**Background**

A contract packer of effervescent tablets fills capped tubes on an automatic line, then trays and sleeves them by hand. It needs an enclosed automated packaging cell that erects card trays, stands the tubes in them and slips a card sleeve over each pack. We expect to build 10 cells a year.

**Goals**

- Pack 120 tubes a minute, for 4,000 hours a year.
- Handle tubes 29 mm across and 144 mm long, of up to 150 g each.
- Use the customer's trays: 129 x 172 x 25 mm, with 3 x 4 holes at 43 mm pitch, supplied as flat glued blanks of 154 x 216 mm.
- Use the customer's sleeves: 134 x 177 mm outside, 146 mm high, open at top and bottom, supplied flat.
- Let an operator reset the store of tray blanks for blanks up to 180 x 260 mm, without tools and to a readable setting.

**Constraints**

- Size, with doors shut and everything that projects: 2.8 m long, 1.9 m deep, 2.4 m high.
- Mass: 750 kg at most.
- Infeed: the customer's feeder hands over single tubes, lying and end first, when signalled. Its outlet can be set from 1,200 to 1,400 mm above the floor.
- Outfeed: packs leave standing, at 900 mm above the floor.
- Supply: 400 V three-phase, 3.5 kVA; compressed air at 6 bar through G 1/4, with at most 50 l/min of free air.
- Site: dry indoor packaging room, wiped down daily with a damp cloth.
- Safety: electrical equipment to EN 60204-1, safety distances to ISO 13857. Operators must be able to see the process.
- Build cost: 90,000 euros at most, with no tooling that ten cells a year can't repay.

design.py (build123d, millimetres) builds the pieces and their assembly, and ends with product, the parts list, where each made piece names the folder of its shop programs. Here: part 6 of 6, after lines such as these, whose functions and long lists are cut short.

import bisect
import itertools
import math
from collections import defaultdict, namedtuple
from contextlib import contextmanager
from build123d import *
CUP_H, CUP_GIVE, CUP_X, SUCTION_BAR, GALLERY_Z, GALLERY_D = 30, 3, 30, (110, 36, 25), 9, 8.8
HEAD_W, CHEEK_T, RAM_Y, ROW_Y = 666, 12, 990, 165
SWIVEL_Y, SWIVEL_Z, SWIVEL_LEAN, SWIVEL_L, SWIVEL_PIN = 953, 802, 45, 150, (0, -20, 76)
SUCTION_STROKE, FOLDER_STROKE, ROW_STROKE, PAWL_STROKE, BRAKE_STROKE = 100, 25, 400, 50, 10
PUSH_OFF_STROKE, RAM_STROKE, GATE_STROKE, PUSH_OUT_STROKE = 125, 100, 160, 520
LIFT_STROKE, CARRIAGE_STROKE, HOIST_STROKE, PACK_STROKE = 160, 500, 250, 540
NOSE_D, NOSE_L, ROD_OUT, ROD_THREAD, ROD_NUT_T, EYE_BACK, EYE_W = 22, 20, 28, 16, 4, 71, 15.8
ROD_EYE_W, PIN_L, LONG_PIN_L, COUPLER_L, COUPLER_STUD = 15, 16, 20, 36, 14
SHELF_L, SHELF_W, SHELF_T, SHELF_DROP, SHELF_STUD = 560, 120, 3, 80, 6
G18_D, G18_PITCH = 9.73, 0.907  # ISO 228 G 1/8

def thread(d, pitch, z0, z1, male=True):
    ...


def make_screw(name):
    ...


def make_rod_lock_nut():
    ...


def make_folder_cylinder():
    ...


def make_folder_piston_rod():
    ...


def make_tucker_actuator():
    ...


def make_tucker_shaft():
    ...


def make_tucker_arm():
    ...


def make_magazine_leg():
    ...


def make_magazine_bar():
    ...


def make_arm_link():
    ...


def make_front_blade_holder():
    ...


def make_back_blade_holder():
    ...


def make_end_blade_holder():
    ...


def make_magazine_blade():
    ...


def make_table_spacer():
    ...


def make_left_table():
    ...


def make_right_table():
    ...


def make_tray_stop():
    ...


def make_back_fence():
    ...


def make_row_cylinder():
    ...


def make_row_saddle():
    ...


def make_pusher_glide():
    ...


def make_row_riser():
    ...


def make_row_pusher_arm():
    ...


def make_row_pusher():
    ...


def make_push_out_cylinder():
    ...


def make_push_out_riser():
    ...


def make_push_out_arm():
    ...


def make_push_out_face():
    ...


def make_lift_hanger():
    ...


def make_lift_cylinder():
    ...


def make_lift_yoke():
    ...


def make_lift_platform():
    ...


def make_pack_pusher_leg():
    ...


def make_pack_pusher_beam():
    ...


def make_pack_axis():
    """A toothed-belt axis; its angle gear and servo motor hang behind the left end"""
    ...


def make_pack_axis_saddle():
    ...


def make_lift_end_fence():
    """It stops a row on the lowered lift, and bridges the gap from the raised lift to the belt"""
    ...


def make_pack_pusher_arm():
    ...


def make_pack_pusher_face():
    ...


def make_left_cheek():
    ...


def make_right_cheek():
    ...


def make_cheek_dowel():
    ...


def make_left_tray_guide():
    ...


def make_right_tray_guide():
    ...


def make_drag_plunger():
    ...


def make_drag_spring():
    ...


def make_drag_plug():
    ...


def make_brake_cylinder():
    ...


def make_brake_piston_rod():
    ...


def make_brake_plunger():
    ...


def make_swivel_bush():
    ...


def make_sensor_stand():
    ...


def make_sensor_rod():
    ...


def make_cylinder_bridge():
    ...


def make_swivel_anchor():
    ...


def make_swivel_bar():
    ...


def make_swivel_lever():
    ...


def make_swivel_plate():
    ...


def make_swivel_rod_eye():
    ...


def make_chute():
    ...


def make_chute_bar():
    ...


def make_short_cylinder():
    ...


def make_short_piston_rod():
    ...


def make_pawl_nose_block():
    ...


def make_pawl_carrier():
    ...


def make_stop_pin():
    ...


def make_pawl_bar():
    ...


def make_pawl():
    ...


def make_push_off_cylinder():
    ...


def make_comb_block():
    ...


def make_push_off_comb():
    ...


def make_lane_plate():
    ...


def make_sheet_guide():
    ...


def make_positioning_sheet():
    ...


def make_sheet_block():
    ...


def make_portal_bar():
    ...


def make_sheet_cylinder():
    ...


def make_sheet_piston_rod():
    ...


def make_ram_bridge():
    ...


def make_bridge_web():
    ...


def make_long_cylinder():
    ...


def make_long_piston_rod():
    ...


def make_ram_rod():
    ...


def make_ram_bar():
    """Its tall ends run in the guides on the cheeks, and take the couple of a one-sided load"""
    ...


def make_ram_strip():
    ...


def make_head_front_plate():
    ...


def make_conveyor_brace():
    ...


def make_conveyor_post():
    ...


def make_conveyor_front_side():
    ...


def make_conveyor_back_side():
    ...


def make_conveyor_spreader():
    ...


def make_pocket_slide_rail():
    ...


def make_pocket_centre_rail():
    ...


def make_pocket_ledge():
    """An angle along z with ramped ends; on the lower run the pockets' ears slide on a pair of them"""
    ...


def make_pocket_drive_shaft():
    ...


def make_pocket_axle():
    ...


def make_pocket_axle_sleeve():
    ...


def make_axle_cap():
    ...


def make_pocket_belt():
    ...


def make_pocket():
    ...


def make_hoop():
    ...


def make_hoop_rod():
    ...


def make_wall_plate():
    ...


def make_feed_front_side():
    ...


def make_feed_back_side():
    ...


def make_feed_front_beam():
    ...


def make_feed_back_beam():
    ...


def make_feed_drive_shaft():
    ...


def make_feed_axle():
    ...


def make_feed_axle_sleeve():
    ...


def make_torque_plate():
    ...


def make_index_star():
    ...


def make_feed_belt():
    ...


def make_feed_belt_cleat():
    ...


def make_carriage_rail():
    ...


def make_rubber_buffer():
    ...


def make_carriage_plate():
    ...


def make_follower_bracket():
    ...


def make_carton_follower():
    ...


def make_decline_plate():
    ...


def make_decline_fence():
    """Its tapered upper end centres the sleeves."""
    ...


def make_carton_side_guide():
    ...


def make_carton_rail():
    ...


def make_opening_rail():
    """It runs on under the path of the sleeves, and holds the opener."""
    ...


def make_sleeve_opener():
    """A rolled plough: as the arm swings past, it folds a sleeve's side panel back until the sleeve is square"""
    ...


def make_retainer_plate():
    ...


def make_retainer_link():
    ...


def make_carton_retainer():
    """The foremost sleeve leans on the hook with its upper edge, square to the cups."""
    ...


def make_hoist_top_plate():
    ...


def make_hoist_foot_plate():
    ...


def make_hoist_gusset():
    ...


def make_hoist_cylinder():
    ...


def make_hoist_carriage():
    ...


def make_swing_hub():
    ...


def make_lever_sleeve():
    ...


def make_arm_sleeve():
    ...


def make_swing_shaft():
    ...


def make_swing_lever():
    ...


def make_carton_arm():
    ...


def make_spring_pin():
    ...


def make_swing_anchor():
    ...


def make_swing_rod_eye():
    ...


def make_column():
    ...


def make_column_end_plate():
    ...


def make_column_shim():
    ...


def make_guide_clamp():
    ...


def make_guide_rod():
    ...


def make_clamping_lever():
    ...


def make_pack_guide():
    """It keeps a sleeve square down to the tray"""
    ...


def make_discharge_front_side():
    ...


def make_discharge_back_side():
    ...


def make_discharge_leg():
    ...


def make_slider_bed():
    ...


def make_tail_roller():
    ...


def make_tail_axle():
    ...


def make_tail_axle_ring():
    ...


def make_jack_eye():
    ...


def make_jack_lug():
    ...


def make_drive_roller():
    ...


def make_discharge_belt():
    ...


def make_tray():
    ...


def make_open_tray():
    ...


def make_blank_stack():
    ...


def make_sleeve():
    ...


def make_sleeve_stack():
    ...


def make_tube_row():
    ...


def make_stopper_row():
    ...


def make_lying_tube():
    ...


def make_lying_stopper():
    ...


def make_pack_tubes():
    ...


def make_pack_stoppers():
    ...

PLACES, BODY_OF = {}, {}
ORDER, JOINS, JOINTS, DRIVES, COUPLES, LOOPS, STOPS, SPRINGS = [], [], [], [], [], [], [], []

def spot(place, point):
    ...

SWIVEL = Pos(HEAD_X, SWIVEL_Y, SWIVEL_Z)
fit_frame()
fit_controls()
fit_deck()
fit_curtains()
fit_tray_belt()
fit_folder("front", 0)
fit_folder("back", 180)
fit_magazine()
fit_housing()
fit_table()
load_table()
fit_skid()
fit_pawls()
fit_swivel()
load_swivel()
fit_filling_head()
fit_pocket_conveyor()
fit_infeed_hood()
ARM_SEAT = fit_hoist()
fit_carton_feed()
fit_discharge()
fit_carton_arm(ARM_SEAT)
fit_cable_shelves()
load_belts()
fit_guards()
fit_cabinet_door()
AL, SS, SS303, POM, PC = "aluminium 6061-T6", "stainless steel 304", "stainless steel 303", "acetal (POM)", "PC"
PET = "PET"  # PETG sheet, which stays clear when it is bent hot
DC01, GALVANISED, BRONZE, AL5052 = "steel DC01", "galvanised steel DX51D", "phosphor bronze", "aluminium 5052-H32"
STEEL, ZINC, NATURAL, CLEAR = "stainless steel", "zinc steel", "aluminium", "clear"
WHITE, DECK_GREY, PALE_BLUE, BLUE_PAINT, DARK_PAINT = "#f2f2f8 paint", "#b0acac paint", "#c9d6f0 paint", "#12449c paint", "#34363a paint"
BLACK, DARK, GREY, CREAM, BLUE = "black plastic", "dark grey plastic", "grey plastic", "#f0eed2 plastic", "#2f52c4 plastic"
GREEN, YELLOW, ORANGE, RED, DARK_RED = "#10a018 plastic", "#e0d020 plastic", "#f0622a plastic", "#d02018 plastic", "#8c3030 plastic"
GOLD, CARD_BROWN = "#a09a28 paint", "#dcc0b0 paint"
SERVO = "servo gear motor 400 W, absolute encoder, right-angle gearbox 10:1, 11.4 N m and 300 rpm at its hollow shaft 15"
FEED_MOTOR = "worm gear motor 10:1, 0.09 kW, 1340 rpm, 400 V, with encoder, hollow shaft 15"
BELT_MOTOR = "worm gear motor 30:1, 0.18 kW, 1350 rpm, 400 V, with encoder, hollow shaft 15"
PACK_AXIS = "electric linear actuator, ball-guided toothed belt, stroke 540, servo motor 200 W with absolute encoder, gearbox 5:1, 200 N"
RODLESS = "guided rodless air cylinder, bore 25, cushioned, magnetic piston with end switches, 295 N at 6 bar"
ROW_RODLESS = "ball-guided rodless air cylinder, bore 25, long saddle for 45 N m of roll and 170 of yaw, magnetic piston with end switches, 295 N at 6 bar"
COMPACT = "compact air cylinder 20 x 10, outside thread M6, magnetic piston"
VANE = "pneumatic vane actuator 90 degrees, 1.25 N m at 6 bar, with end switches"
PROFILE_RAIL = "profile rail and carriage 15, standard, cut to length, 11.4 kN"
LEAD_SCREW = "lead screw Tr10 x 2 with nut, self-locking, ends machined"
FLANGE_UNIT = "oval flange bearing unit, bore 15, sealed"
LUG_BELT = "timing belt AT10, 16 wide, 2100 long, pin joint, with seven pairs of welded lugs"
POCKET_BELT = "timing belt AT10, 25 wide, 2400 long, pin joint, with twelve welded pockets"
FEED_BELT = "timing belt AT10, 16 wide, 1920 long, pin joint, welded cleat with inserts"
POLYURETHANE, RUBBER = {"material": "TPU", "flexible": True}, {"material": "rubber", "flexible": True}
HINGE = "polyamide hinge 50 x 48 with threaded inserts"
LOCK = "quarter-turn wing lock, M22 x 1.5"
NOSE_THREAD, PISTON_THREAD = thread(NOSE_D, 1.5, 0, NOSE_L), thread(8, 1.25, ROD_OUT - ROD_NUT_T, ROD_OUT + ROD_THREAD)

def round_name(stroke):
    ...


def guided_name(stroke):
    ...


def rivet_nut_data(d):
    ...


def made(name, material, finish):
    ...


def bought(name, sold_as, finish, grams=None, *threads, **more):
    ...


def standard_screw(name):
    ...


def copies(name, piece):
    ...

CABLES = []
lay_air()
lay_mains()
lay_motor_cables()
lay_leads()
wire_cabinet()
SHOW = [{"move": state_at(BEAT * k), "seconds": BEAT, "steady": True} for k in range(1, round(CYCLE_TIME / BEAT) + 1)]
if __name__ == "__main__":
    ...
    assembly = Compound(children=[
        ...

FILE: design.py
        *copies("Rod lock nut", make_rod_lock_nut()),  # Rod lock nut
        *copies("Folder cylinder", make_folder_cylinder()),  # Folder cylinder
        *copies("Folder piston rod", make_folder_piston_rod()),  # Folder piston rod
        *copies("Tucker actuator", make_tucker_actuator()),  # Tucker actuator
        *copies("Tucker shaft", make_tucker_shaft()),  # Tucker shaft
        *copies("Tucker arm", make_tucker_arm()),  # Tucker arm
        *copies("Magazine leg", make_magazine_leg()),  # Magazine leg
        *copies("Magazine bar", make_magazine_bar()),  # Magazine bar
        *copies("Arm link", make_arm_link()),  # Arm link
        *copies("Front blade holder", make_front_blade_holder()),  # Front blade holder
        *copies("Back blade holder", make_back_blade_holder()),  # Back blade holder
        *copies("End blade holder", make_end_blade_holder()),  # End blade holder
        *copies("Magazine blade", make_magazine_blade()),  # Magazine blade
        *copies("Table spacer", make_table_spacer()),  # Table spacer
        *copies("Left table", make_left_table()),  # Left table
        *copies("Right table", make_right_table()),  # Right table
        *copies("Tray stop", make_tray_stop()),  # Tray stop
        *copies("Back fence", make_back_fence()),  # Back fence
        *copies("Row cylinder", make_row_cylinder()),  # Row cylinder
        *copies("Row saddle", make_row_saddle()),  # Row saddle
        *copies("Pusher glide", make_pusher_glide()),  # Pusher glide
        *copies("Row riser", make_row_riser()),  # Row riser
        *copies("Row pusher arm", make_row_pusher_arm()),  # Row pusher arm
        *copies("Row pusher", make_row_pusher()),  # Row pusher
        *copies("Push out cylinder", make_push_out_cylinder()),  # Push out cylinder
        *copies("Push out riser", make_push_out_riser()),  # Push out riser
        *copies("Push out arm", make_push_out_arm()),  # Push out arm
        *copies("Push out face", make_push_out_face()),  # Push out face
        *copies("Lift hanger", make_lift_hanger()),  # Lift hanger
        *copies("Lift cylinder", make_lift_cylinder()),  # Lift cylinder
        *copies("Lift yoke", make_lift_yoke()),  # Lift yoke
        *copies("Lift platform", make_lift_platform()),  # Lift platform
        *copies("Lift end fence", make_lift_end_fence()),  # Lift end fence
        *copies("Pack pusher leg", make_pack_pusher_leg()),  # Pack pusher leg
        *copies("Pack pusher beam", make_pack_pusher_beam()),  # Pack pusher beam
        *copies("Pack axis", make_pack_axis()),  # Pack axis
        *copies("Pack axis saddle", make_pack_axis_saddle()),  # Pack axis saddle
        *copies("Pack pusher arm", make_pack_pusher_arm()),  # Pack pusher arm
        *copies("Pack pusher face", make_pack_pusher_face()),  # Pack pusher face
        *copies("Left cheek", make_left_cheek()),  # Left cheek
        *copies("Right cheek", make_right_cheek()),  # Right cheek
        *copies("Cheek dowel", make_cheek_dowel()),  # Cheek dowel
        *copies("Left tray guide", make_left_tray_guide()),  # Left tray guide
        *copies("Right tray guide", make_right_tray_guide()),  # Right tray guide
        *copies("Drag plunger", make_drag_plunger()),  # Drag plunger
        *copies("Drag spring", make_drag_spring()),  # Drag spring
        *copies("Drag plug", make_drag_plug()),  # Drag plug
        *copies("Brake cylinder", make_brake_cylinder()),  # Brake cylinder
        *copies("Brake piston rod", make_brake_piston_rod()),  # Brake piston rod
        *copies("Brake plunger", make_brake_plunger()),  # Brake plunger
        *copies("Swivel bush", make_swivel_bush()),  # Swivel bush
        *copies("Sensor stand", make_sensor_stand()),  # Sensor stand
        *copies("Sensor rod", make_sensor_rod()),  # Sensor rod
        *copies("Cylinder bridge", make_cylinder_bridge()),  # Cylinder bridge
        *copies("Swivel anchor", make_swivel_anchor()),  # Swivel anchor
        *copies("Swivel bar", make_swivel_bar()),  # Swivel bar
        *copies("Swivel lever", make_swivel_lever()),  # Swivel lever
        *copies("Swivel plate", make_swivel_plate()),  # Swivel plate
        *copies("Swivel rod eye", make_swivel_rod_eye()),  # Swivel rod eye
        *copies("Chute", make_chute()),  # Chute
        *copies("Chute bar", make_chute_bar()),  # Chute bar
        *copies("Short cylinder", make_short_cylinder()),  # Short cylinder
        *copies("Short piston rod", make_short_piston_rod()),  # Short piston rod
        *copies("Pawl nose block", make_pawl_nose_block()),  # Pawl nose block
        *copies("Pawl carrier", make_pawl_carrier()),  # Pawl carrier
        *copies("Stop pin", make_stop_pin()),  # Stop pin
        *copies("Pawl bar", make_pawl_bar()),  # Pawl bar
        *copies("Pawl", make_pawl()),  # Pawl
        *copies("Push off cylinder", make_push_off_cylinder()),  # Push off cylinder
        *copies("Comb block", make_comb_block()),  # Comb block
        *copies("Push off comb", make_push_off_comb()),  # Push off comb
        *copies("Lane plate", make_lane_plate()),  # Lane plate
        *copies("Sheet guide", make_sheet_guide()),  # Sheet guide
        *copies("Positioning sheet", make_positioning_sheet()),  # Positioning sheet
        *copies("Sheet block", make_sheet_block()),  # Sheet block
        *copies("Portal bar", make_portal_bar()),  # Portal bar
        *copies("Sheet cylinder", make_sheet_cylinder()),  # Sheet cylinder
        *copies("Sheet piston rod", make_sheet_piston_rod()),  # Sheet piston rod
        *copies("Ram bridge", make_ram_bridge()),  # Ram bridge
        *copies("Bridge web", make_bridge_web()),  # Bridge web
        *copies("Long cylinder", make_long_cylinder()),  # Long cylinder
        *copies("Long piston rod", make_long_piston_rod()),  # Long piston rod
        *copies("Ram rod", make_ram_rod()),  # Ram rod
        *copies("Ram bar", make_ram_bar()),  # Ram bar
        *copies("Ram strip", make_ram_strip()),  # Ram strip
        *copies("Head front plate", make_head_front_plate()),  # Head front plate
        *copies("Conveyor brace", make_conveyor_brace()),  # Conveyor brace
        *copies("Conveyor post", make_conveyor_post()),  # Conveyor post
        *copies("Conveyor front side", make_conveyor_front_side()),  # Conveyor front side
        *copies("Conveyor back side", make_conveyor_back_side()),  # Conveyor back side
        *copies("Conveyor spreader", make_conveyor_spreader()),  # Conveyor spreader
        *copies("Pocket slide rail", make_pocket_slide_rail()),  # Pocket slide rail
        *copies("Pocket centre rail", make_pocket_centre_rail()),  # Pocket centre rail
        *copies("Pocket ledge", make_pocket_ledge()),  # Pocket ledge
        *copies("Pocket drive shaft", make_pocket_drive_shaft()),  # Pocket drive shaft
        *copies("Pocket axle", make_pocket_axle()),  # Pocket axle
        *copies("Pocket axle sleeve", make_pocket_axle_sleeve()),  # Pocket axle sleeve
        *copies("Axle cap", make_axle_cap()),  # Axle cap
        *copies("Pocket belt", make_pocket_belt()),  # Pocket belt
        *copies("Pocket", make_pocket()),  # Pocket
        *copies("Hoop", make_hoop()),  # Hoop
        *copies("Hoop rod", make_hoop_rod()),  # Hoop rod
        *copies("Wall plate", make_wall_plate()),  # Wall plate
        *copies("Feed front side", make_feed_front_side()),  # Feed front side
        *copies("Feed back side", make_feed_back_side()),  # Feed back side
        *copies("Feed front beam", make_feed_front_beam()),  # Feed front beam
        *copies("Feed back beam", make_feed_back_beam()),  # Feed back beam
        *copies("Feed drive shaft", make_feed_drive_shaft()),  # Feed drive shaft
        *copies("Feed axle", make_feed_axle()),  # Feed axle
        *copies("Feed axle sleeve", make_feed_axle_sleeve()),  # Feed axle sleeve
        *copies("Torque plate", make_torque_plate()),  # Torque plate
        *copies("Index star", make_index_star()),  # Index star
        *copies("Feed belt", make_feed_belt()),  # Feed belt
        *copies("Feed belt cleat", make_feed_belt_cleat()),  # Feed belt cleat
        *copies("Carriage rail", make_carriage_rail()),  # Carriage rail
        *copies("Rubber buffer", make_rubber_buffer()),  # Rubber buffer
        *copies("Carriage plate", make_carriage_plate()),  # Carriage plate
        *copies("Follower bracket", make_follower_bracket()),  # Follower bracket
        *copies("Carton follower", make_carton_follower()),  # Carton follower
        *copies("Carton side guide", make_carton_side_guide()),  # Carton side guide
        *copies("Carton rail", make_carton_rail()),  # Carton rail
        *copies("Opening rail", make_opening_rail()),  # Opening rail
        *copies("Decline plate", make_decline_plate()),  # Decline plate
        *copies("Decline fence", make_decline_fence()),  # Decline fence
        *copies("Sleeve opener", make_sleeve_opener()),  # Sleeve opener
        *copies("Retainer plate", make_retainer_plate()),  # Retainer plate
        *copies("Retainer link", make_retainer_link()),  # Retainer link
        *copies("Carton retainer", make_carton_retainer()),  # Carton retainer
        *copies("Hoist top plate", make_hoist_top_plate()),  # Hoist top plate
        *copies("Hoist foot plate", make_hoist_foot_plate()),  # Hoist foot plate
        *copies("Hoist gusset", make_hoist_gusset()),  # Hoist gusset
        *copies("Hoist cylinder", make_hoist_cylinder()),  # Hoist cylinder
        *copies("Hoist carriage", make_hoist_carriage()),  # Hoist carriage
        *copies("Swing hub", make_swing_hub()),  # Swing hub
        *copies("Lever sleeve", make_lever_sleeve()),  # Lever sleeve
        *copies("Arm sleeve", make_arm_sleeve()),  # Arm sleeve
        *copies("Swing shaft", make_swing_shaft()),  # Swing shaft
        *copies("Swing lever", make_swing_lever()),  # Swing lever
        *copies("Carton arm", make_carton_arm()),  # Carton arm
        *copies("Spring pin", make_spring_pin()),  # Spring pin
        *copies("Swing anchor", make_swing_anchor()),  # Swing anchor
        *copies("Swing rod eye", make_swing_rod_eye()),  # Swing rod eye
        *copies("Column", make_column()),  # Column
        *copies("Column end plate", make_column_end_plate()),  # Column end plate
        *copies("Column shim", make_column_shim()),  # Column shim
        *copies("Guide clamp", make_guide_clamp()),  # Guide clamp
        *copies("Guide rod", make_guide_rod()),  # Guide rod
        *copies("Clamping lever", make_clamping_lever()),  # Clamping lever
        *copies("Pack guide", make_pack_guide()),  # Pack guide
        *copies("Discharge front side", make_discharge_front_side()),  # Discharge front side
        *copies("Discharge back side", make_discharge_back_side()),  # Discharge back side
        *copies("Discharge leg", make_discharge_leg()),  # Discharge leg
        *copies("Slider bed", make_slider_bed()),  # Slider bed
        *copies("Tail roller", make_tail_roller()),  # Tail roller
        *copies("Tail axle", make_tail_axle()),  # Tail axle
        *copies("Tail axle ring", make_tail_axle_ring()),  # Tail axle ring
        *copies("Jack eye", make_jack_eye()),  # Jack eye
        *copies("Jack lug", make_jack_lug()),  # Jack lug
        *copies("Drive roller", make_drive_roller()),  # Drive roller
        *copies("Discharge belt", make_discharge_belt()),  # Discharge belt
        *copies("Tray", make_tray()),  # Tray
        *copies("Open tray", make_open_tray()),  # Open tray
        *copies("Blank stack", make_blank_stack()),  # Blank stack
        *copies("Sleeve", make_sleeve()),  # Sleeve
        *copies("Sleeve stack", make_sleeve_stack()),  # Sleeve stack
        *copies("Tube row", make_tube_row()),  # Tube row
        *copies("Stopper row", make_stopper_row()),  # Stopper row
        *copies("Lying tube", make_lying_tube()),  # Lying tube
        *copies("Lying stopper", make_lying_stopper()),  # Lying stopper
        *copies("Pack tubes", make_pack_tubes()),  # Pack tubes
        *copies("Pack stoppers", make_pack_stoppers()),  # Pack stoppers
        *copies("Button screw M5x8", make_screw("Button screw M5x8")),  # Button screw M5x8
        *copies("Button screw M5x10", make_screw("Button screw M5x10")),  # Button screw M5x10
        *copies("Button screw M5x12", make_screw("Button screw M5x12")),  # Button screw M5x12
        *copies("Button screw M5x16", make_screw("Button screw M5x16")),  # Button screw M5x16
        *copies("Button screw M5x40", make_screw("Button screw M5x40")),  # Button screw M5x40
        *copies("Button screw M6x10", make_screw("Button screw M6x10")),  # Button screw M6x10
        *copies("Button screw M6x14", make_screw("Button screw M6x14")),  # Button screw M6x14
        *copies("Button screw M6x30", make_screw("Button screw M6x30")),  # Button screw M6x30
        *copies("Cap screw M4x12", make_screw("Cap screw M4x12")),  # Cap screw M4x12
        *copies("Cap screw M4x16", make_screw("Cap screw M4x16")),  # Cap screw M4x16
        *copies("Cap screw M4x20", make_screw("Cap screw M4x20")),  # Cap screw M4x20
        *copies("Cap screw M4x25", make_screw("Cap screw M4x25")),  # Cap screw M4x25
        *copies("Cap screw M4x30", make_screw("Cap screw M4x30")),  # Cap screw M4x30
        *copies("Cap screw M4x35", make_screw("Cap screw M4x35")),  # Cap screw M4x35
        *copies("Cap screw M5x16", make_screw("Cap screw M5x16")),  # Cap screw M5x16
        *copies("Cap screw M5x20", make_screw("Cap screw M5x20")),  # Cap screw M5x20
        *copies("Cap screw M5x25", make_screw("Cap screw M5x25")),  # Cap screw M5x25
        *copies("Cap screw M5x30", make_screw("Cap screw M5x30")),  # Cap screw M5x30
        *copies("Cap screw M5x35", make_screw("Cap screw M5x35")),  # Cap screw M5x35
        *copies("Cap screw M6x16", make_screw("Cap screw M6x16")),  # Cap screw M6x16
        *copies("Cap screw M6x20", make_screw("Cap screw M6x20")),  # Cap screw M6x20
        *copies("Cap screw M6x25", make_screw("Cap screw M6x25")),  # Cap screw M6x25
        *copies("Cap screw M6x35", make_screw("Cap screw M6x35")),  # Cap screw M6x35
        *copies("Cap screw M6x45", make_screw("Cap screw M6x45")),  # Cap screw M6x45
        *copies("Cap screw M8x25", make_screw("Cap screw M8x25")),  # Cap screw M8x25
        *copies("Cap screw M8x30", make_screw("Cap screw M8x30")),  # Cap screw M8x30
        *copies("Flush screw M4x14", make_screw("Flush screw M4x14")),  # Flush screw M4x14
        *copies("Flush screw M4x16", make_screw("Flush screw M4x16")),  # Flush screw M4x16
        *copies("Flush screw M4x20", make_screw("Flush screw M4x20")),  # Flush screw M4x20
        *copies("Flush screw M5x16", make_screw("Flush screw M5x16")),  # Flush screw M5x16
        *copies("Flush screw M5x20", make_screw("Flush screw M5x20")),  # Flush screw M5x20
        *copies("Flush screw M5x30", make_screw("Flush screw M5x30")),  # Flush screw M5x30
        *copies("Flush screw M6x16", make_screw("Flush screw M6x16")),  # Flush screw M6x16
        *copies("Flush screw M6x20", make_screw("Flush screw M6x20")),  # Flush screw M6x20
        *copies("Flush screw M6x25", make_screw("Flush screw M6x25")),  # Flush screw M6x25
        *copies("Flush screw M6x30", make_screw("Flush screw M6x30")),  # Flush screw M6x30
        *copies("Flush screw M6x35", make_screw("Flush screw M6x35")),  # Flush screw M6x35
        *copies("Flush screw M6x40", make_screw("Flush screw M6x40")),  # Flush screw M6x40
        *copies("Flush screw M8x60", make_screw("Flush screw M8x60")),  # Flush screw M8x60
        *copies("Flush screw M8x70", make_screw("Flush screw M8x70")),  # Flush screw M8x70
        *copies("Set screw M4x6", make_screw("Set screw M4x6")),  # Set screw M4x6
        *copies("Set screw M5x6", make_screw("Set screw M5x6")),  # Set screw M5x6
        *copies("Set screw M5x12", make_screw("Set screw M5x12")),  # Set screw M5x12
    ])

    product = {
        "name": "Packaging cell: tray erector, tube loader and cartoner",
        "yearly": 10,
        "pieces": dict([
            made("Front left post", SS, STEEL),
            made("Front right post", SS, STEEL),
            made("Back left post", SS, STEEL),
            made("Back right post", SS, STEEL),
            made("Left post", SS, STEEL),
            made("Infeed post", SS, STEEL),
            made("Right post", SS, STEEL),
            made("Stile", SS, STEEL),
            made("Housing stile", SS, STEEL),
            made("Long sill", SS, STEEL),
            made("Cross member", SS, STEEL),
            made("Front deck rail", SS, STEEL),
            made("Back deck rail", SS, STEEL),
            made("Front stub rail", SS, STEEL),
            made("Middle stub rail", SS, STEEL),
            made("Back stub rail", SS, STEEL),
            made("Control bearer", SS, STEEL),
            made("Wall bearer", SS, STEEL),
            made("Air bearer", SS, STEEL),
            made("Front top rail", SS, STEEL),
            made("Back top rail", SS, STEEL),
            made("Left top rail", SS, STEEL),
            made("Right top rail", SS, STEEL),
            made("Cross rail", SS, STEEL),
            made("Left hanger", SS, STEEL),
            made("Right hanger", SS, STEEL),
            made("Left outrigger", SS, STEEL),
            made("Right outrigger", SS, STEEL),
            made("Back stay", SS, STEEL),
            made("Foot plate", SS, STEEL),
            made("Panel tab", SS, STEEL),
            bought("Levelling foot", "levelling foot M16 x 100, stainless base 70, 800 kg", STEEL, 480, thread(16, 2, 45, 145)),
            bought("Tube plug", "ribbed plug for square tube 35 x 2.5", GREY, 7, material="HDPE"),
            bought("Foot nut", "ISO4035 M16", STEEL),
            made("Deck", AL, DECK_GREY),
            bought("Deck grommet", "rubber grommet 44 x 38, 12 mm panel", "black rubber", 9, **RUBBER),
            bought("Panel grommet", "rubber grommet 20 x 15, 1.5 mm panel", "black rubber", 2, **RUBBER),
            bought("Wide washer M5", "DIN9021 M5", STEEL),
            bought("Wide washer M6", "DIN9021 M6", STEEL),
            bought("Rivet nut M4", *rivet_nut_data(4), material=SS),
            bought("Rivet nut M5", *rivet_nut_data(5), material=SS),
            bought("Rivet nut M6", *rivet_nut_data(6), material=SS),
            made("Front panel", DC01, WHITE),
            made("Air inlet panel", DC01, WHITE),
            made("Mains panel", DC01, WHITE),
            made("Left panel", DC01, WHITE),
            made("Right panel", DC01, WHITE),
            made("Corner panel", DC01, WHITE),
            made("Filler panel", DC01, WHITE),
            made("Cabinet door", DC01, WHITE),
            made("Housing shell", DC01, WHITE),
            made("Housing top", DC01, WHITE),
            made("Housing floor", DC01, WHITE),
            made("Housing strip", DC01, WHITE),
            made("Wide door", PC, CLEAR),
            made("Infeed door", PC, CLEAR),
            made("Carton door", PC, CLEAR),
            made("Discharge door", PC, CLEAR),
            made("Infeed pane", PC, CLEAR),
            made("Front guard strip", PC, CLEAR),
            made("Back guard strip", PC, CLEAR),
            made("Lower magazine pane", PC, CLEAR),
            made("Upper magazine pane", PC, CLEAR),
            made("Nip cover", PC, CLEAR),
            bought("Nip cover spacer", "spacer sleeve 10 x 5.3 x 25", "aluminium", 4, material=AL),
            made("Hood cheek", PC, CLEAR),
            made("Hood shell", PET, CLEAR),
            made("Tube inlet", PC, CLEAR),
            made("Tube stop", PC, CLEAR),
            bought("Hinge frame leaf", HINGE, BLACK, 22),
            bought("Hinge door leaf", HINGE, BLACK, 18),
            bought("Bow handle", "bow handle 12 x 270, tapped M5", "chrome", 110),
            bought("Door switch", "coded safety switch 24 V, two channels, with holding magnet 18 N", YELLOW, 45),
            bought("Switch target", "coded target for safety switch", GREY, 18),
            bought("Door catch", "magnetic catch 40 x 25 x 14, 30 N", GREY, 30),
            bought("Catch keeper", "steel keeper disc 18 x 8, tapped M5", ZINC, 14),
            bought("Lock housing", LOCK, BLACK, 45, thread(22, 1.5, 0, -18)),
            bought("Lock wing", LOCK, BLACK, 30),
            made("Lock tongue", SS, STEEL),
            bought("Panel nut", "panel nut M22 x 1.5", STEEL, 9, thread(22, 1.5, 0, 5, male=False)),
            bought("Light curtain", "safety light curtain bar 24 V, 840 high, 14 mm resolution, type 4", "aluminium", 440),
            bought("Discharge curtain", "safety light curtain bar 24 V, 310 high, 14 mm resolution, type 4", "aluminium", 170),
            made("Control plate", DC01, WHITE),
            made("Cabinet roof", DC01, WHITE),
            made("Cabinet floor", DC01, WHITE),
            made("Cabinet end", DC01, WHITE),
            bought("Cabinet spacer", "spacer sleeve 16 x 6.4 x 12", "aluminium", 5, material=AL),
            bought("Cable entry strip", "cable entry grommet strip 620 x 30 with foam lips", "black rubber", 90, **RUBBER),
            made("Cable shelf", AL, NATURAL),
            bought("Shelf hanger", "hexagon standoff M5 x 80, male and female", "aluminium", 18, thread(5, 0.8, SHELF_DROP, SHELF_DROP + SHELF_STUD), material=AL),
            bought("Cable holder", "screw-on cable bundle holder 28 x 28", GREY, 6, material="PA6"),
            made("Air plate", GALVANISED, ZINC),
            bought("Servo drive", "servo drive 230 V 400 W, 8.5 A peak, safe torque off", DARK, 1000),
            bought("Inverter", "frequency inverter 400 V 0.37 kW, 1.3 A, safe torque off", GREY, 1100),
            bought("Top hat rail", "top-hat rail EN 60715 35 x 7.5, 380 long", ZINC, 130),
            bought("Power supply", "power supply 230 V to 24 V 10 A, rail mounting", "aluminium", 900),
            bought("Controller", "programmable controller 24 V, 64 inputs, 16 outputs, fieldbus", DARK, 800),
            bought("Safety relay", "modular safety relay 24 V, 24 inputs, two channels, muting, manual reset", YELLOW, 300),
            bought("Fuse block", "electronic fuse block 24 V, four channels set to 2 A", GREY, 150),
            bought("Circuit breaker", "circuit breaker 400 V C10, three poles", GREY, 330),
            bought("Contactor", "contactor 400 V 9 A, coil 24 V with diode", DARK, 320),
            bought("Terminal row", "terminal blocks 2.5 mm2, 56 ways with earth terminals", GREY, 600),
            bought("Earth stud", "earth stud M6 with serrated collar and ring terminal", "brass", 9, thread(6, 1, 0, -6)),
            bought("Panel earth stud", "weld stud M6 x 12 with earth ring terminal", ZINC, 5, material="mild steel S235"),
            bought("Wiring duct", "slotted wiring duct 40 x 60, 840 long", GREY, 300),
            bought("Valve terminal", "valve terminal 24 V, 18 solenoid valves 5/2, five pilot check plates, three regulator plates, 48 inputs, fieldbus", GREY, 3300),
            bought("Service unit", "air service unit G1/4: lockable valve, filter regulator, soft-start dump valve 24 V, pressure switch", GREY, 1300),
            bought("Vacuum ejector", "vacuum ejector with blow-off and vacuum switch 24 V", DARK, 160),
            bought("Main switch", "main switch 400 V 25 A, three poles, lockable, 22 mm mounting", RED, 140, thread(22, 1.5, 0, -18)),
            bought("Emergency stop", "emergency stop button 22 mm, two break contacts 24 V", RED, 60, thread(22, 1.5, 0, -18)),
            bought("Mains gland", "cable gland M22 x 1.5 with cord grip for 12 mm", GREY, 14, thread(22, 1.5, 0, -12)),
            bought("Air inlet", "push-in bulkhead union M22 x 1.5 for 10 mm hose", "brass", 50, thread(22, 1.5, 0, -18)),
            bought("Touch panel", "touch panel 7 inch 24 V in console housing, with reset key", DARK, 1300),
            bought("Photocell", "diffuse photoelectric sensor 24 V, M8 plug", BLUE, 20),
            bought("Flat photocell", "flat photoelectric sensor 24 V, background suppression, M8 plug", BLUE, 20),
            bought("Angle gearbox", SERVO, DARK_PAINT, 2100),
            bought("Servo motor", SERVO, DARK_PAINT, 1700),
            bought("Gearbox hollow shaft", SERVO, STEEL, 300),
            bought("Feed gear motor", FEED_MOTOR, DARK_PAINT, 5200),
            bought("Feed hollow shaft", FEED_MOTOR, STEEL, 300),
            bought("Discharge gear motor", BELT_MOTOR, "aluminium", 7400),
            bought("Discharge hollow shaft", BELT_MOTOR, STEEL, 300),
            bought("Parallel key", "parallel key DIN 6885 A 5 x 5 x 20", STEEL, 4),
            bought("Small pulley", "flanged timing pulley AT10, 20 teeth, bore 15, keyway", "aluminium", 160),
            bought("Small idler", "flanged timing pulley AT10, 20 teeth, two bearing seats 32", "aluminium", 110),
            bought("Large pulley", "flanged timing pulley AT10, 36 teeth, bore 15, keyway", "aluminium", 750),
            bought("Large idler", "flanged timing pulley AT10, 36 teeth, two bearing seats 42", "aluminium", 640),
            bought("Bearing 6002 inner ring", "BEARING 6002", STEEL),
            bought("Bearing 6002 outer ring", "BEARING 6002", STEEL),
            bought("Bearing 6004 inner ring", "BEARING 6004", STEEL),
            bought("Bearing 6004 outer ring", "BEARING 6004", STEEL),
            bought("Axle washer", "ISO7089 M8", STEEL),
            bought("Flange bearing housing", FLANGE_UNIT, ZINC, 70),
            bought("Flange bearing insert", FLANGE_UNIT, STEEL, 45),
            bought("Rail carriage", PROFILE_RAIL, STEEL, 180),
            bought("Rodless saddle", RODLESS, "aluminium", 330),
            bought("Pivot screw", "shoulder screw ISO 7379 8 x 16, M6, thread lock", STEEL, 14, thread(6, 1, 0, -10)),
            bought("Long pivot screw", "shoulder screw ISO 7379 8 x 20, M6, thread lock", STEEL, 16, thread(6, 1, 0, -10)),
            bought("Rod coupler", "self-aligning rod coupler M8 with lock nut, 0.7 of float, 4 degrees", ZINC, 55, thread(8, 1.25, COUPLER_L, COUPLER_L + COUPLER_STUD)),
            made("Adjuster block", AL, BLUE_PAINT),
            made("Arm block", AL, NATURAL),
            made("Retainer block", AL, NATURAL),
            made("Reach block", AL, NATURAL),
            made("Adjuster slider", AL, BLUE_PAINT),
            made("Arm slider", AL, NATURAL),
            bought("Width rod", "guide shaft 12 h8 x 724, hard anodised", GOLD, 220),
            bought("Length rod", "guide shaft 12 h8 x 420, hard anodised", GOLD, 128),
            bought("Height rod", "guide shaft 12 h8 x 240, hard anodised", GOLD, 73),
            bought("Reach rod", "guide shaft 12 h8 x 380, hard anodised", GOLD, 116),
            bought("Width spindle", LEAD_SCREW, STEEL, 400),
            bought("Length spindle", LEAD_SCREW, STEEL, 240),
            bought("Height spindle", LEAD_SCREW, STEEL, 150),
            bought("Reach spindle", LEAD_SCREW, STEEL, 220),
            bought("Spindle nut", LEAD_SCREW, "brass", 30),
            bought("Wave washer", "light wave spring washer 10.5 x 20 x 0.25, three waves, free height 1.6, 35 N at 0.6", STEEL, material="stainless spring steel 301", flexible=True),
            bought("Set collar", "set collar DIN 705 A 10", STEEL, 17),
            bought("Position counter", "mechanical position counter, bore 10, 2 mm a turn", ORANGE, 50),
            bought("Spindle knob", "knurled knob 32, bore 10", BLACK, 22),
            made("Tray belt front side", AL, NATURAL),
            made("Tray belt back side", AL, NATURAL),
            made("Tray slide rail", POM, CREAM),
            made("Tray drive shaft", SS303, STEEL),
            made("Tray axle", SS303, STEEL),
            made("Tray axle sleeve", AL, NATURAL),
            bought("Tray belt", LUG_BELT, BLUE, 190, **POLYURETHANE),
            bought("Tray belt lugs", LUG_BELT, BLUE, 38),
            made("Suction hanger", AL, NATURAL),
            made("Well floor", AL, NATURAL),
            bought("Suction cylinder", guided_name(SUCTION_STROKE), "aluminium", 1100),
            bought("Suction yoke", guided_name(SUCTION_STROKE), STEEL, 450),
            made("Suction bar", AL, NATURAL),
            bought("Suction cup", "bellows cup for card, 40 x 30, silicone, G1/8 male, 40 N", GREY, 18, thread(G18_D, G18_PITCH, 0, -7)),
            bought("Vacuum fitting", "push-in fitting G1/8 for 6 mm hose", BLUE, 6, thread(G18_D, G18_PITCH, 0, -6)),
            bought("Gallery plug", "screw plug G1/8 with seal", "brass", 6, thread(G18_D, G18_PITCH, 0, -6)),
            made("Folder spacer", AL, NATURAL),
            made("Folder base", AL, PALE_BLUE),
            bought("Folder rail", PROFILE_RAIL, STEEL, 170),
            made("Folder slide", AL, PALE_BLUE),
            made("Folder nose block", AL, NATURAL),
            made("Folder dog", AL, NATURAL),
            made("Flap folder", POM, BLUE),
            made("Dust flap presser", SS, STEEL),
            made("Flap plough", SS, STEEL),
            made("Plough post", AL, NATURAL),
            made("Skid bridge", AL, NATURAL),
            made("Tray skid", AL, NATURAL),
            bought("Rod lock nut", "ISO4035 M8", STEEL),
            bought("Folder cylinder", round_name(FOLDER_STROKE), "aluminium", 130, NOSE_THREAD),
            bought("Folder piston rod", round_name(FOLDER_STROKE), "chrome", 55, PISTON_THREAD),
            bought("Tucker actuator", VANE, "aluminium", 130),
            bought("Tucker shaft", VANE, STEEL, 27),
            made("Tucker arm", AL, NATURAL),
            made("Magazine leg", AL, NATURAL),
            made("Magazine bar", AL, NATURAL),
            made("Arm link", AL, NATURAL),
            made("Front blade holder", AL, NATURAL),
            made("Back blade holder", AL, NATURAL),
            made("End blade holder", AL, NATURAL),
            made("Magazine blade", SS, STEEL),
            made("Table spacer", AL, NATURAL),
            made("Left table", AL, NATURAL),
            made("Right table", AL, NATURAL),
            made("Tray stop", POM, CREAM),
            made("Back fence", POM, CREAM),
            bought("Row cylinder", ROW_RODLESS, "aluminium", 2300),
            bought("Row saddle", ROW_RODLESS, "aluminium", 760),
            bought("Pusher glide", "polyamide glide 20 x 3, stud M6", CREAM, 2, thread(6, 1, 2.95, 8.95), material="PA6"),
            made("Row riser", AL, NATURAL),
            made("Row pusher arm", AL, DECK_GREY),
            made("Row pusher", AL, NATURAL),
            bought("Push out cylinder", RODLESS, "aluminium", 2000),
            made("Push out riser", AL, NATURAL),
            made("Push out arm", AL, NATURAL),
            made("Push out face", POM, CREAM),
            made("Lift hanger", AL, NATURAL),
            bought("Lift cylinder", guided_name(LIFT_STROKE), "aluminium", 1500),
            bought("Lift yoke", guided_name(LIFT_STROKE), STEEL, 600),
            made("Lift platform", AL, NATURAL),
            made("Lift end fence", AL, NATURAL),
            made("Pack pusher leg", AL, NATURAL),
            made("Pack pusher beam", AL, NATURAL),
            bought("Pack axis", PACK_AXIS, "aluminium", 3900),
            bought("Pack axis saddle", PACK_AXIS, "aluminium", 330),
            made("Pack pusher arm", AL, NATURAL),
            made("Pack pusher face", POM, CREAM),
            made("Left cheek", AL, PALE_BLUE),
            made("Right cheek", AL, NATURAL),
            bought("Cheek dowel", "spring pin ISO 8752 5 x 20", STEEL, 2),
            made("Left tray guide", POM, CREAM),
            made("Right tray guide", POM, CREAM),
            made("Drag plunger", AL, NATURAL),
            made("Drag spring", SS, STEEL),
            bought("Drag plug", "headless screw plug M22 x 1.5, polyamide", CREAM, 5, thread(NOSE_D, 1.5, 0, CHEEK_T), material="PA6"),
            bought("Brake cylinder", COMPACT, DARK_PAINT, 120),
            bought("Brake piston rod", COMPACT, "chrome", 40, thread(6, 1, 6, 16)),
            made("Brake plunger", AL, NATURAL),
            bought("Swivel bush", "flanged polymer bush 8 x 12 x 15.5", CREAM, 2),
            made("Sensor stand", AL, NATURAL),
            made("Sensor rod", SS303, STEEL),
            made("Cylinder bridge", AL, NATURAL),
            made("Swivel anchor", AL, NATURAL),
            made("Swivel bar", AL, NATURAL),
            made("Swivel lever", AL, NATURAL),
            made("Swivel plate", POM, CREAM),
            made("Swivel rod eye", BRONZE, "bronze"),
            made("Chute", POM, CREAM),
            made("Chute bar", AL, NATURAL),
            bought("Short cylinder", round_name(PAWL_STROKE), "aluminium", 145, NOSE_THREAD),
            bought("Short piston rod", round_name(PAWL_STROKE), "chrome", 65, PISTON_THREAD),
            made("Pawl nose block", AL, NATURAL),
            made("Pawl carrier", AL, NATURAL),
            bought("Stop pin", "ISO2338 4x24", STEEL),
            made("Pawl bar", AL, NATURAL),
            made("Pawl", SS, STEEL),
            bought("Push off cylinder", RODLESS, "aluminium", 1150),
            made("Comb block", AL, NATURAL),
            made("Push off comb", SS, STEEL),
            made("Lane plate", AL, NATURAL),
            made("Sheet guide", POM, CREAM),
            made("Positioning sheet", SS, STEEL),
            made("Sheet block", AL, NATURAL),
            made("Portal bar", AL, NATURAL),
            bought("Sheet cylinder", round_name(GATE_STROKE), "aluminium", 200, NOSE_THREAD),
            bought("Sheet piston rod", round_name(GATE_STROKE), "chrome", 110, PISTON_THREAD),
            made("Ram bridge", AL, NATURAL),
            made("Bridge web", AL, DECK_GREY),
            bought("Long cylinder", round_name(RAM_STROKE), "aluminium", 170, NOSE_THREAD),
            bought("Long piston rod", round_name(RAM_STROKE), "chrome", 85, PISTON_THREAD),
            made("Ram rod", SS303, STEEL),
            made("Ram bar", AL, NATURAL),
            made("Ram strip", POM, CREAM),
            made("Head front plate", AL, DECK_GREY),
            made("Conveyor brace", AL, NATURAL),
            made("Conveyor post", AL, NATURAL),
            made("Conveyor front side", AL, PALE_BLUE),
            made("Conveyor back side", AL, PALE_BLUE),
            made("Conveyor spreader", AL, NATURAL),
            made("Pocket slide rail", POM, CREAM),
            made("Pocket centre rail", POM, CREAM),
            made("Pocket ledge", AL, NATURAL),
            made("Pocket drive shaft", SS303, STEEL),
            made("Pocket axle", SS303, STEEL),
            made("Pocket axle sleeve", AL, NATURAL),
            made("Axle cap", SS303, STEEL),
            bought("Pocket belt", POCKET_BELT, "#9aa39a plastic", 330, **POLYURETHANE),
            bought("Pocket", POCKET_BELT, "#4f78e0 plastic", 45, material="TPU"),
            made("Hoop", SS, STEEL),
            made("Hoop rod", SS, STEEL),
            made("Wall plate", AL, NATURAL),
            made("Feed front side", AL, DECK_GREY),
            made("Feed back side", AL, DECK_GREY),
            made("Feed front beam", AL, NATURAL),
            made("Feed back beam", AL, NATURAL),
            made("Feed drive shaft", SS303, STEEL),
            made("Feed axle", SS303, STEEL),
            made("Feed axle sleeve", AL, NATURAL),
            made("Torque plate", AL, NATURAL),
            made("Index star", SS, STEEL),
            bought("Feed belt", FEED_BELT, GREEN, 190, **POLYURETHANE),
            bought("Feed belt cleat", FEED_BELT, GREEN, 30),
            bought("Carriage rail", PROFILE_RAIL, STEEL, 820),
            bought("Rubber buffer", "rubber buffer 20 x 20, stud M6", "black rubber", 12, thread(6, 1, 0, 10)),
            made("Carriage plate", AL, NATURAL),
            made("Follower bracket", AL, NATURAL),
            made("Carton follower", AL, NATURAL),
            made("Carton side guide", AL, NATURAL),
            made("Carton rail", AL, NATURAL),
            made("Opening rail", AL, NATURAL),
            made("Decline plate", AL, NATURAL),
            made("Decline fence", POM, CREAM),
            made("Sleeve opener", AL5052, NATURAL),
            made("Retainer plate", AL, DECK_GREY),
            made("Retainer link", AL, NATURAL),
            made("Carton retainer", AL, NATURAL),
            made("Hoist top plate", AL, DECK_GREY),
            made("Hoist foot plate", AL, NATURAL),
            made("Hoist gusset", AL, PALE_BLUE),
            bought("Hoist cylinder", RODLESS, "aluminium", 1300),
            made("Hoist carriage", AL, PALE_BLUE),
            made("Swing hub", AL, NATURAL),
            made("Lever sleeve", AL, NATURAL),
            made("Arm sleeve", AL, NATURAL),
            made("Swing shaft", SS303, STEEL),
            made("Swing lever", AL, DECK_GREY),
            made("Carton arm", AL, NATURAL),
            bought("Spring pin", "spring pin ISO 8752 5 x 36", STEEL, 4),
            made("Swing anchor", AL, NATURAL),
            made("Swing rod eye", BRONZE, "chrome"),
            made("Column", SS, WHITE),
            made("Column end plate", SS, WHITE),
            made("Column shim", SS, STEEL),
            made("Guide clamp", AL, NATURAL),
            bought("Guide rod", "guide shaft 12 h8 x 240, end tapped M6", STEEL, 205),
            bought("Clamping lever", "clamping lever M6 x 12", GREY, 30, thread(6, 1, 0, 12)),
            made("Pack guide", POM, CREAM),
            made("Discharge front side", AL, NATURAL),
            made("Discharge back side", AL, NATURAL),
            made("Discharge leg", AL, NATURAL),
            made("Slider bed", AL, NATURAL),
            made("Tail roller", AL, NATURAL),
            made("Tail axle", SS303, STEEL),
            made("Tail axle ring", SS, STEEL),
            made("Jack eye", AL, NATURAL),
            made("Jack lug", AL, NATURAL),
            made("Drive roller", AL, NATURAL),
            bought("Discharge belt", "endless polyurethane conveyor belt 370 x 1770", "#c4c4c8 plastic", 1500, **POLYURETHANE),
            bought("Tray", "erected card tray, 12 holes", CARD_BROWN, 25, prop=True),
            bought("Open tray", "opened card tray, its ends not yet closed", CARD_BROWN, 25, prop=True),

            bought("Blank stack", "stack of flat card tray blanks", CARD_BROWN, 300, prop=True),
            bought("Sleeve", "opened card sleeve", CARD_BROWN, 36, prop=True),
            bought("Sleeve stack", "stack of flat card sleeves", CARD_BROWN, 1600, prop=True),
            bought("Tube row", "twelve filled tablet tubes 29 x 144", GREEN, 1000, prop=True),
            bought("Stopper row", "twelve tube stoppers", DARK_RED, 50, prop=True),
            bought("Lying tube", "filled tablet tube 29 x 144", GREEN, 85, prop=True),
            bought("Lying stopper", "tube stopper", DARK_RED, 4, prop=True),
            bought("Pack tubes", "twelve filled tablet tubes in a pack", GREEN, 1000, prop=True),
            bought("Pack stoppers", "twelve tube stoppers in a pack", DARK_RED, 50, prop=True),
            standard_screw("Button screw M5x8"),
            standard_screw("Button screw M5x10"),
            standard_screw("Button screw M5x12"),
            standard_screw("Button screw M5x16"),
            standard_screw("Button screw M5x40"),
            standard_screw("Button screw M6x10"),
            standard_screw("Button screw M6x14"),
            standard_screw("Button screw M6x30"),
            standard_screw("Cap screw M4x12"),
            standard_screw("Cap screw M4x16"),
            standard_screw("Cap screw M4x20"),
            standard_screw("Cap screw M4x25"),
            standard_screw("Cap screw M4x30"),
            standard_screw("Cap screw M4x35"),
            standard_screw("Cap screw M5x16"),
            standard_screw("Cap screw M5x20"),
            standard_screw("Cap screw M5x25"),
            standard_screw("Cap screw M5x30"),
            standard_screw("Cap screw M5x35"),
            standard_screw("Cap screw M6x16"),
            standard_screw("Cap screw M6x20"),
            standard_screw("Cap screw M6x25"),
            standard_screw("Cap screw M6x35"),
            standard_screw("Cap screw M6x45"),
            standard_screw("Cap screw M8x25"),
            standard_screw("Cap screw M8x30"),
            standard_screw("Flush screw M4x14"),
            standard_screw("Flush screw M4x16"),
            standard_screw("Flush screw M4x20"),
            standard_screw("Flush screw M5x16"),
            standard_screw("Flush screw M5x20"),
            standard_screw("Flush screw M5x30"),
            standard_screw("Flush screw M6x16"),
            standard_screw("Flush screw M6x20"),
            standard_screw("Flush screw M6x25"),
            standard_screw("Flush screw M6x30"),
            standard_screw("Flush screw M6x35"),
            standard_screw("Flush screw M6x40"),
            standard_screw("Flush screw M8x60"),
            standard_screw("Flush screw M8x70"),
            standard_screw("Set screw M4x6"),
            standard_screw("Set screw M5x6"),
            standard_screw("Set screw M5x12"),
        ]),
        "bodies": {body: [copy for copy in BODY_OF if BODY_OF[copy] == body] for body in BODY_OF.values()},
        "joins": JOINS,  # screws in moving groups and through acetal get medium thread lock; none of it goes near polycarbonate
        "joints": JOINTS,
        "stops": STOPS,
        "loops": LOOPS,
        "springs": SPRINGS,
        "couples": COUPLES,
        "drives": DRIVES,
        "tools": [
            {"on": "Suction bar-1", "at": spot(PLACES["Suction bar-1"], (0, 0, SUCTION_BAR[2])), "payload_kg": 0.1},
            {"on": "Swivel plate-1", "at": spot(SWIVEL, (0, 30, SWIVEL_L / 2)), "payload_kg": 1.8},
            {"on": "Suction bar-2", "at": spot(PLACES["Suction bar-2"], (0, 0, SUCTION_BAR[2])), "payload_kg": 0.3},
        ],
        # Mains: 400 V, three phases, N and PE, 6 A; 5 x 1.5 mm2 through the gland to the main switch beside it, and on to the terminals and three C10 breakers.
        # Drive rail: breaker 1, through contactors 1 and 2 in series, to servo drives 1 to 4 (230 V, spread over the phases, 8.5 A peak: tray belt, pocket belts
        #   A and B, pack pusher), and through breaker 2 to inverters 1 and 2 (1.3 A: carton feed, discharge); each has a 4 x 1 mm2 motor cable and an encoder cable.
        # Earth: the terminals to cabinet, frame, cabinet door and the mains panel; each motor by the fourth core of its cable.
        # 24 V, 10 A: breaker 3 and the power supply, to four electronic fuses of 2 A: controller and touch panel;
        #   valve terminal and ejectors; safety relay, with its switches, curtains, contactors and the dump valve.
        # Stop circuit: three stop buttons, seven door switches and two light curtains go to the safety relay, which drops both contactors and the dump valve.
        #   By a lead to each, it also feeds the two safe torque off inputs of the four servo drives and the two inverters (24 V, 10 mA an input).
        #   The discharge curtain is muted for one pack's length.
        # Air: 6 bar into the G 1/4 port of the service unit, and on to the valve terminal; two hoses go to each cylinder, one from each ejector to its cups.
        #   Twin cylinders are teed to one valve. Pilot check plates hold ram, sheet, tray lift, overhead lift and carton arm when the air is dumped;
        #   regulator plates give the tray brake 1.5 bar, the push-off 3 and the row pusher 4. At full output the cell takes about 100 l/min.
        "cables": CABLES,
        "order": ORDER,
        "show": SHOW,
        "spec": {
            "grams": 590000,
            "volts": 400,
            "watts": 3500,
            "mates": [["Service unit-1", "G1/4"]],
            "flows": [{"of": "air", "bar": 0.6, "in": spot(PLACES["Suction cup-1"], (0, 0, 4)), "out": spot(PLACES["Vacuum fitting-1"], (0, 0, 10)), "bore": 3}],  # 0.6 bar of vacuum
        },
    }
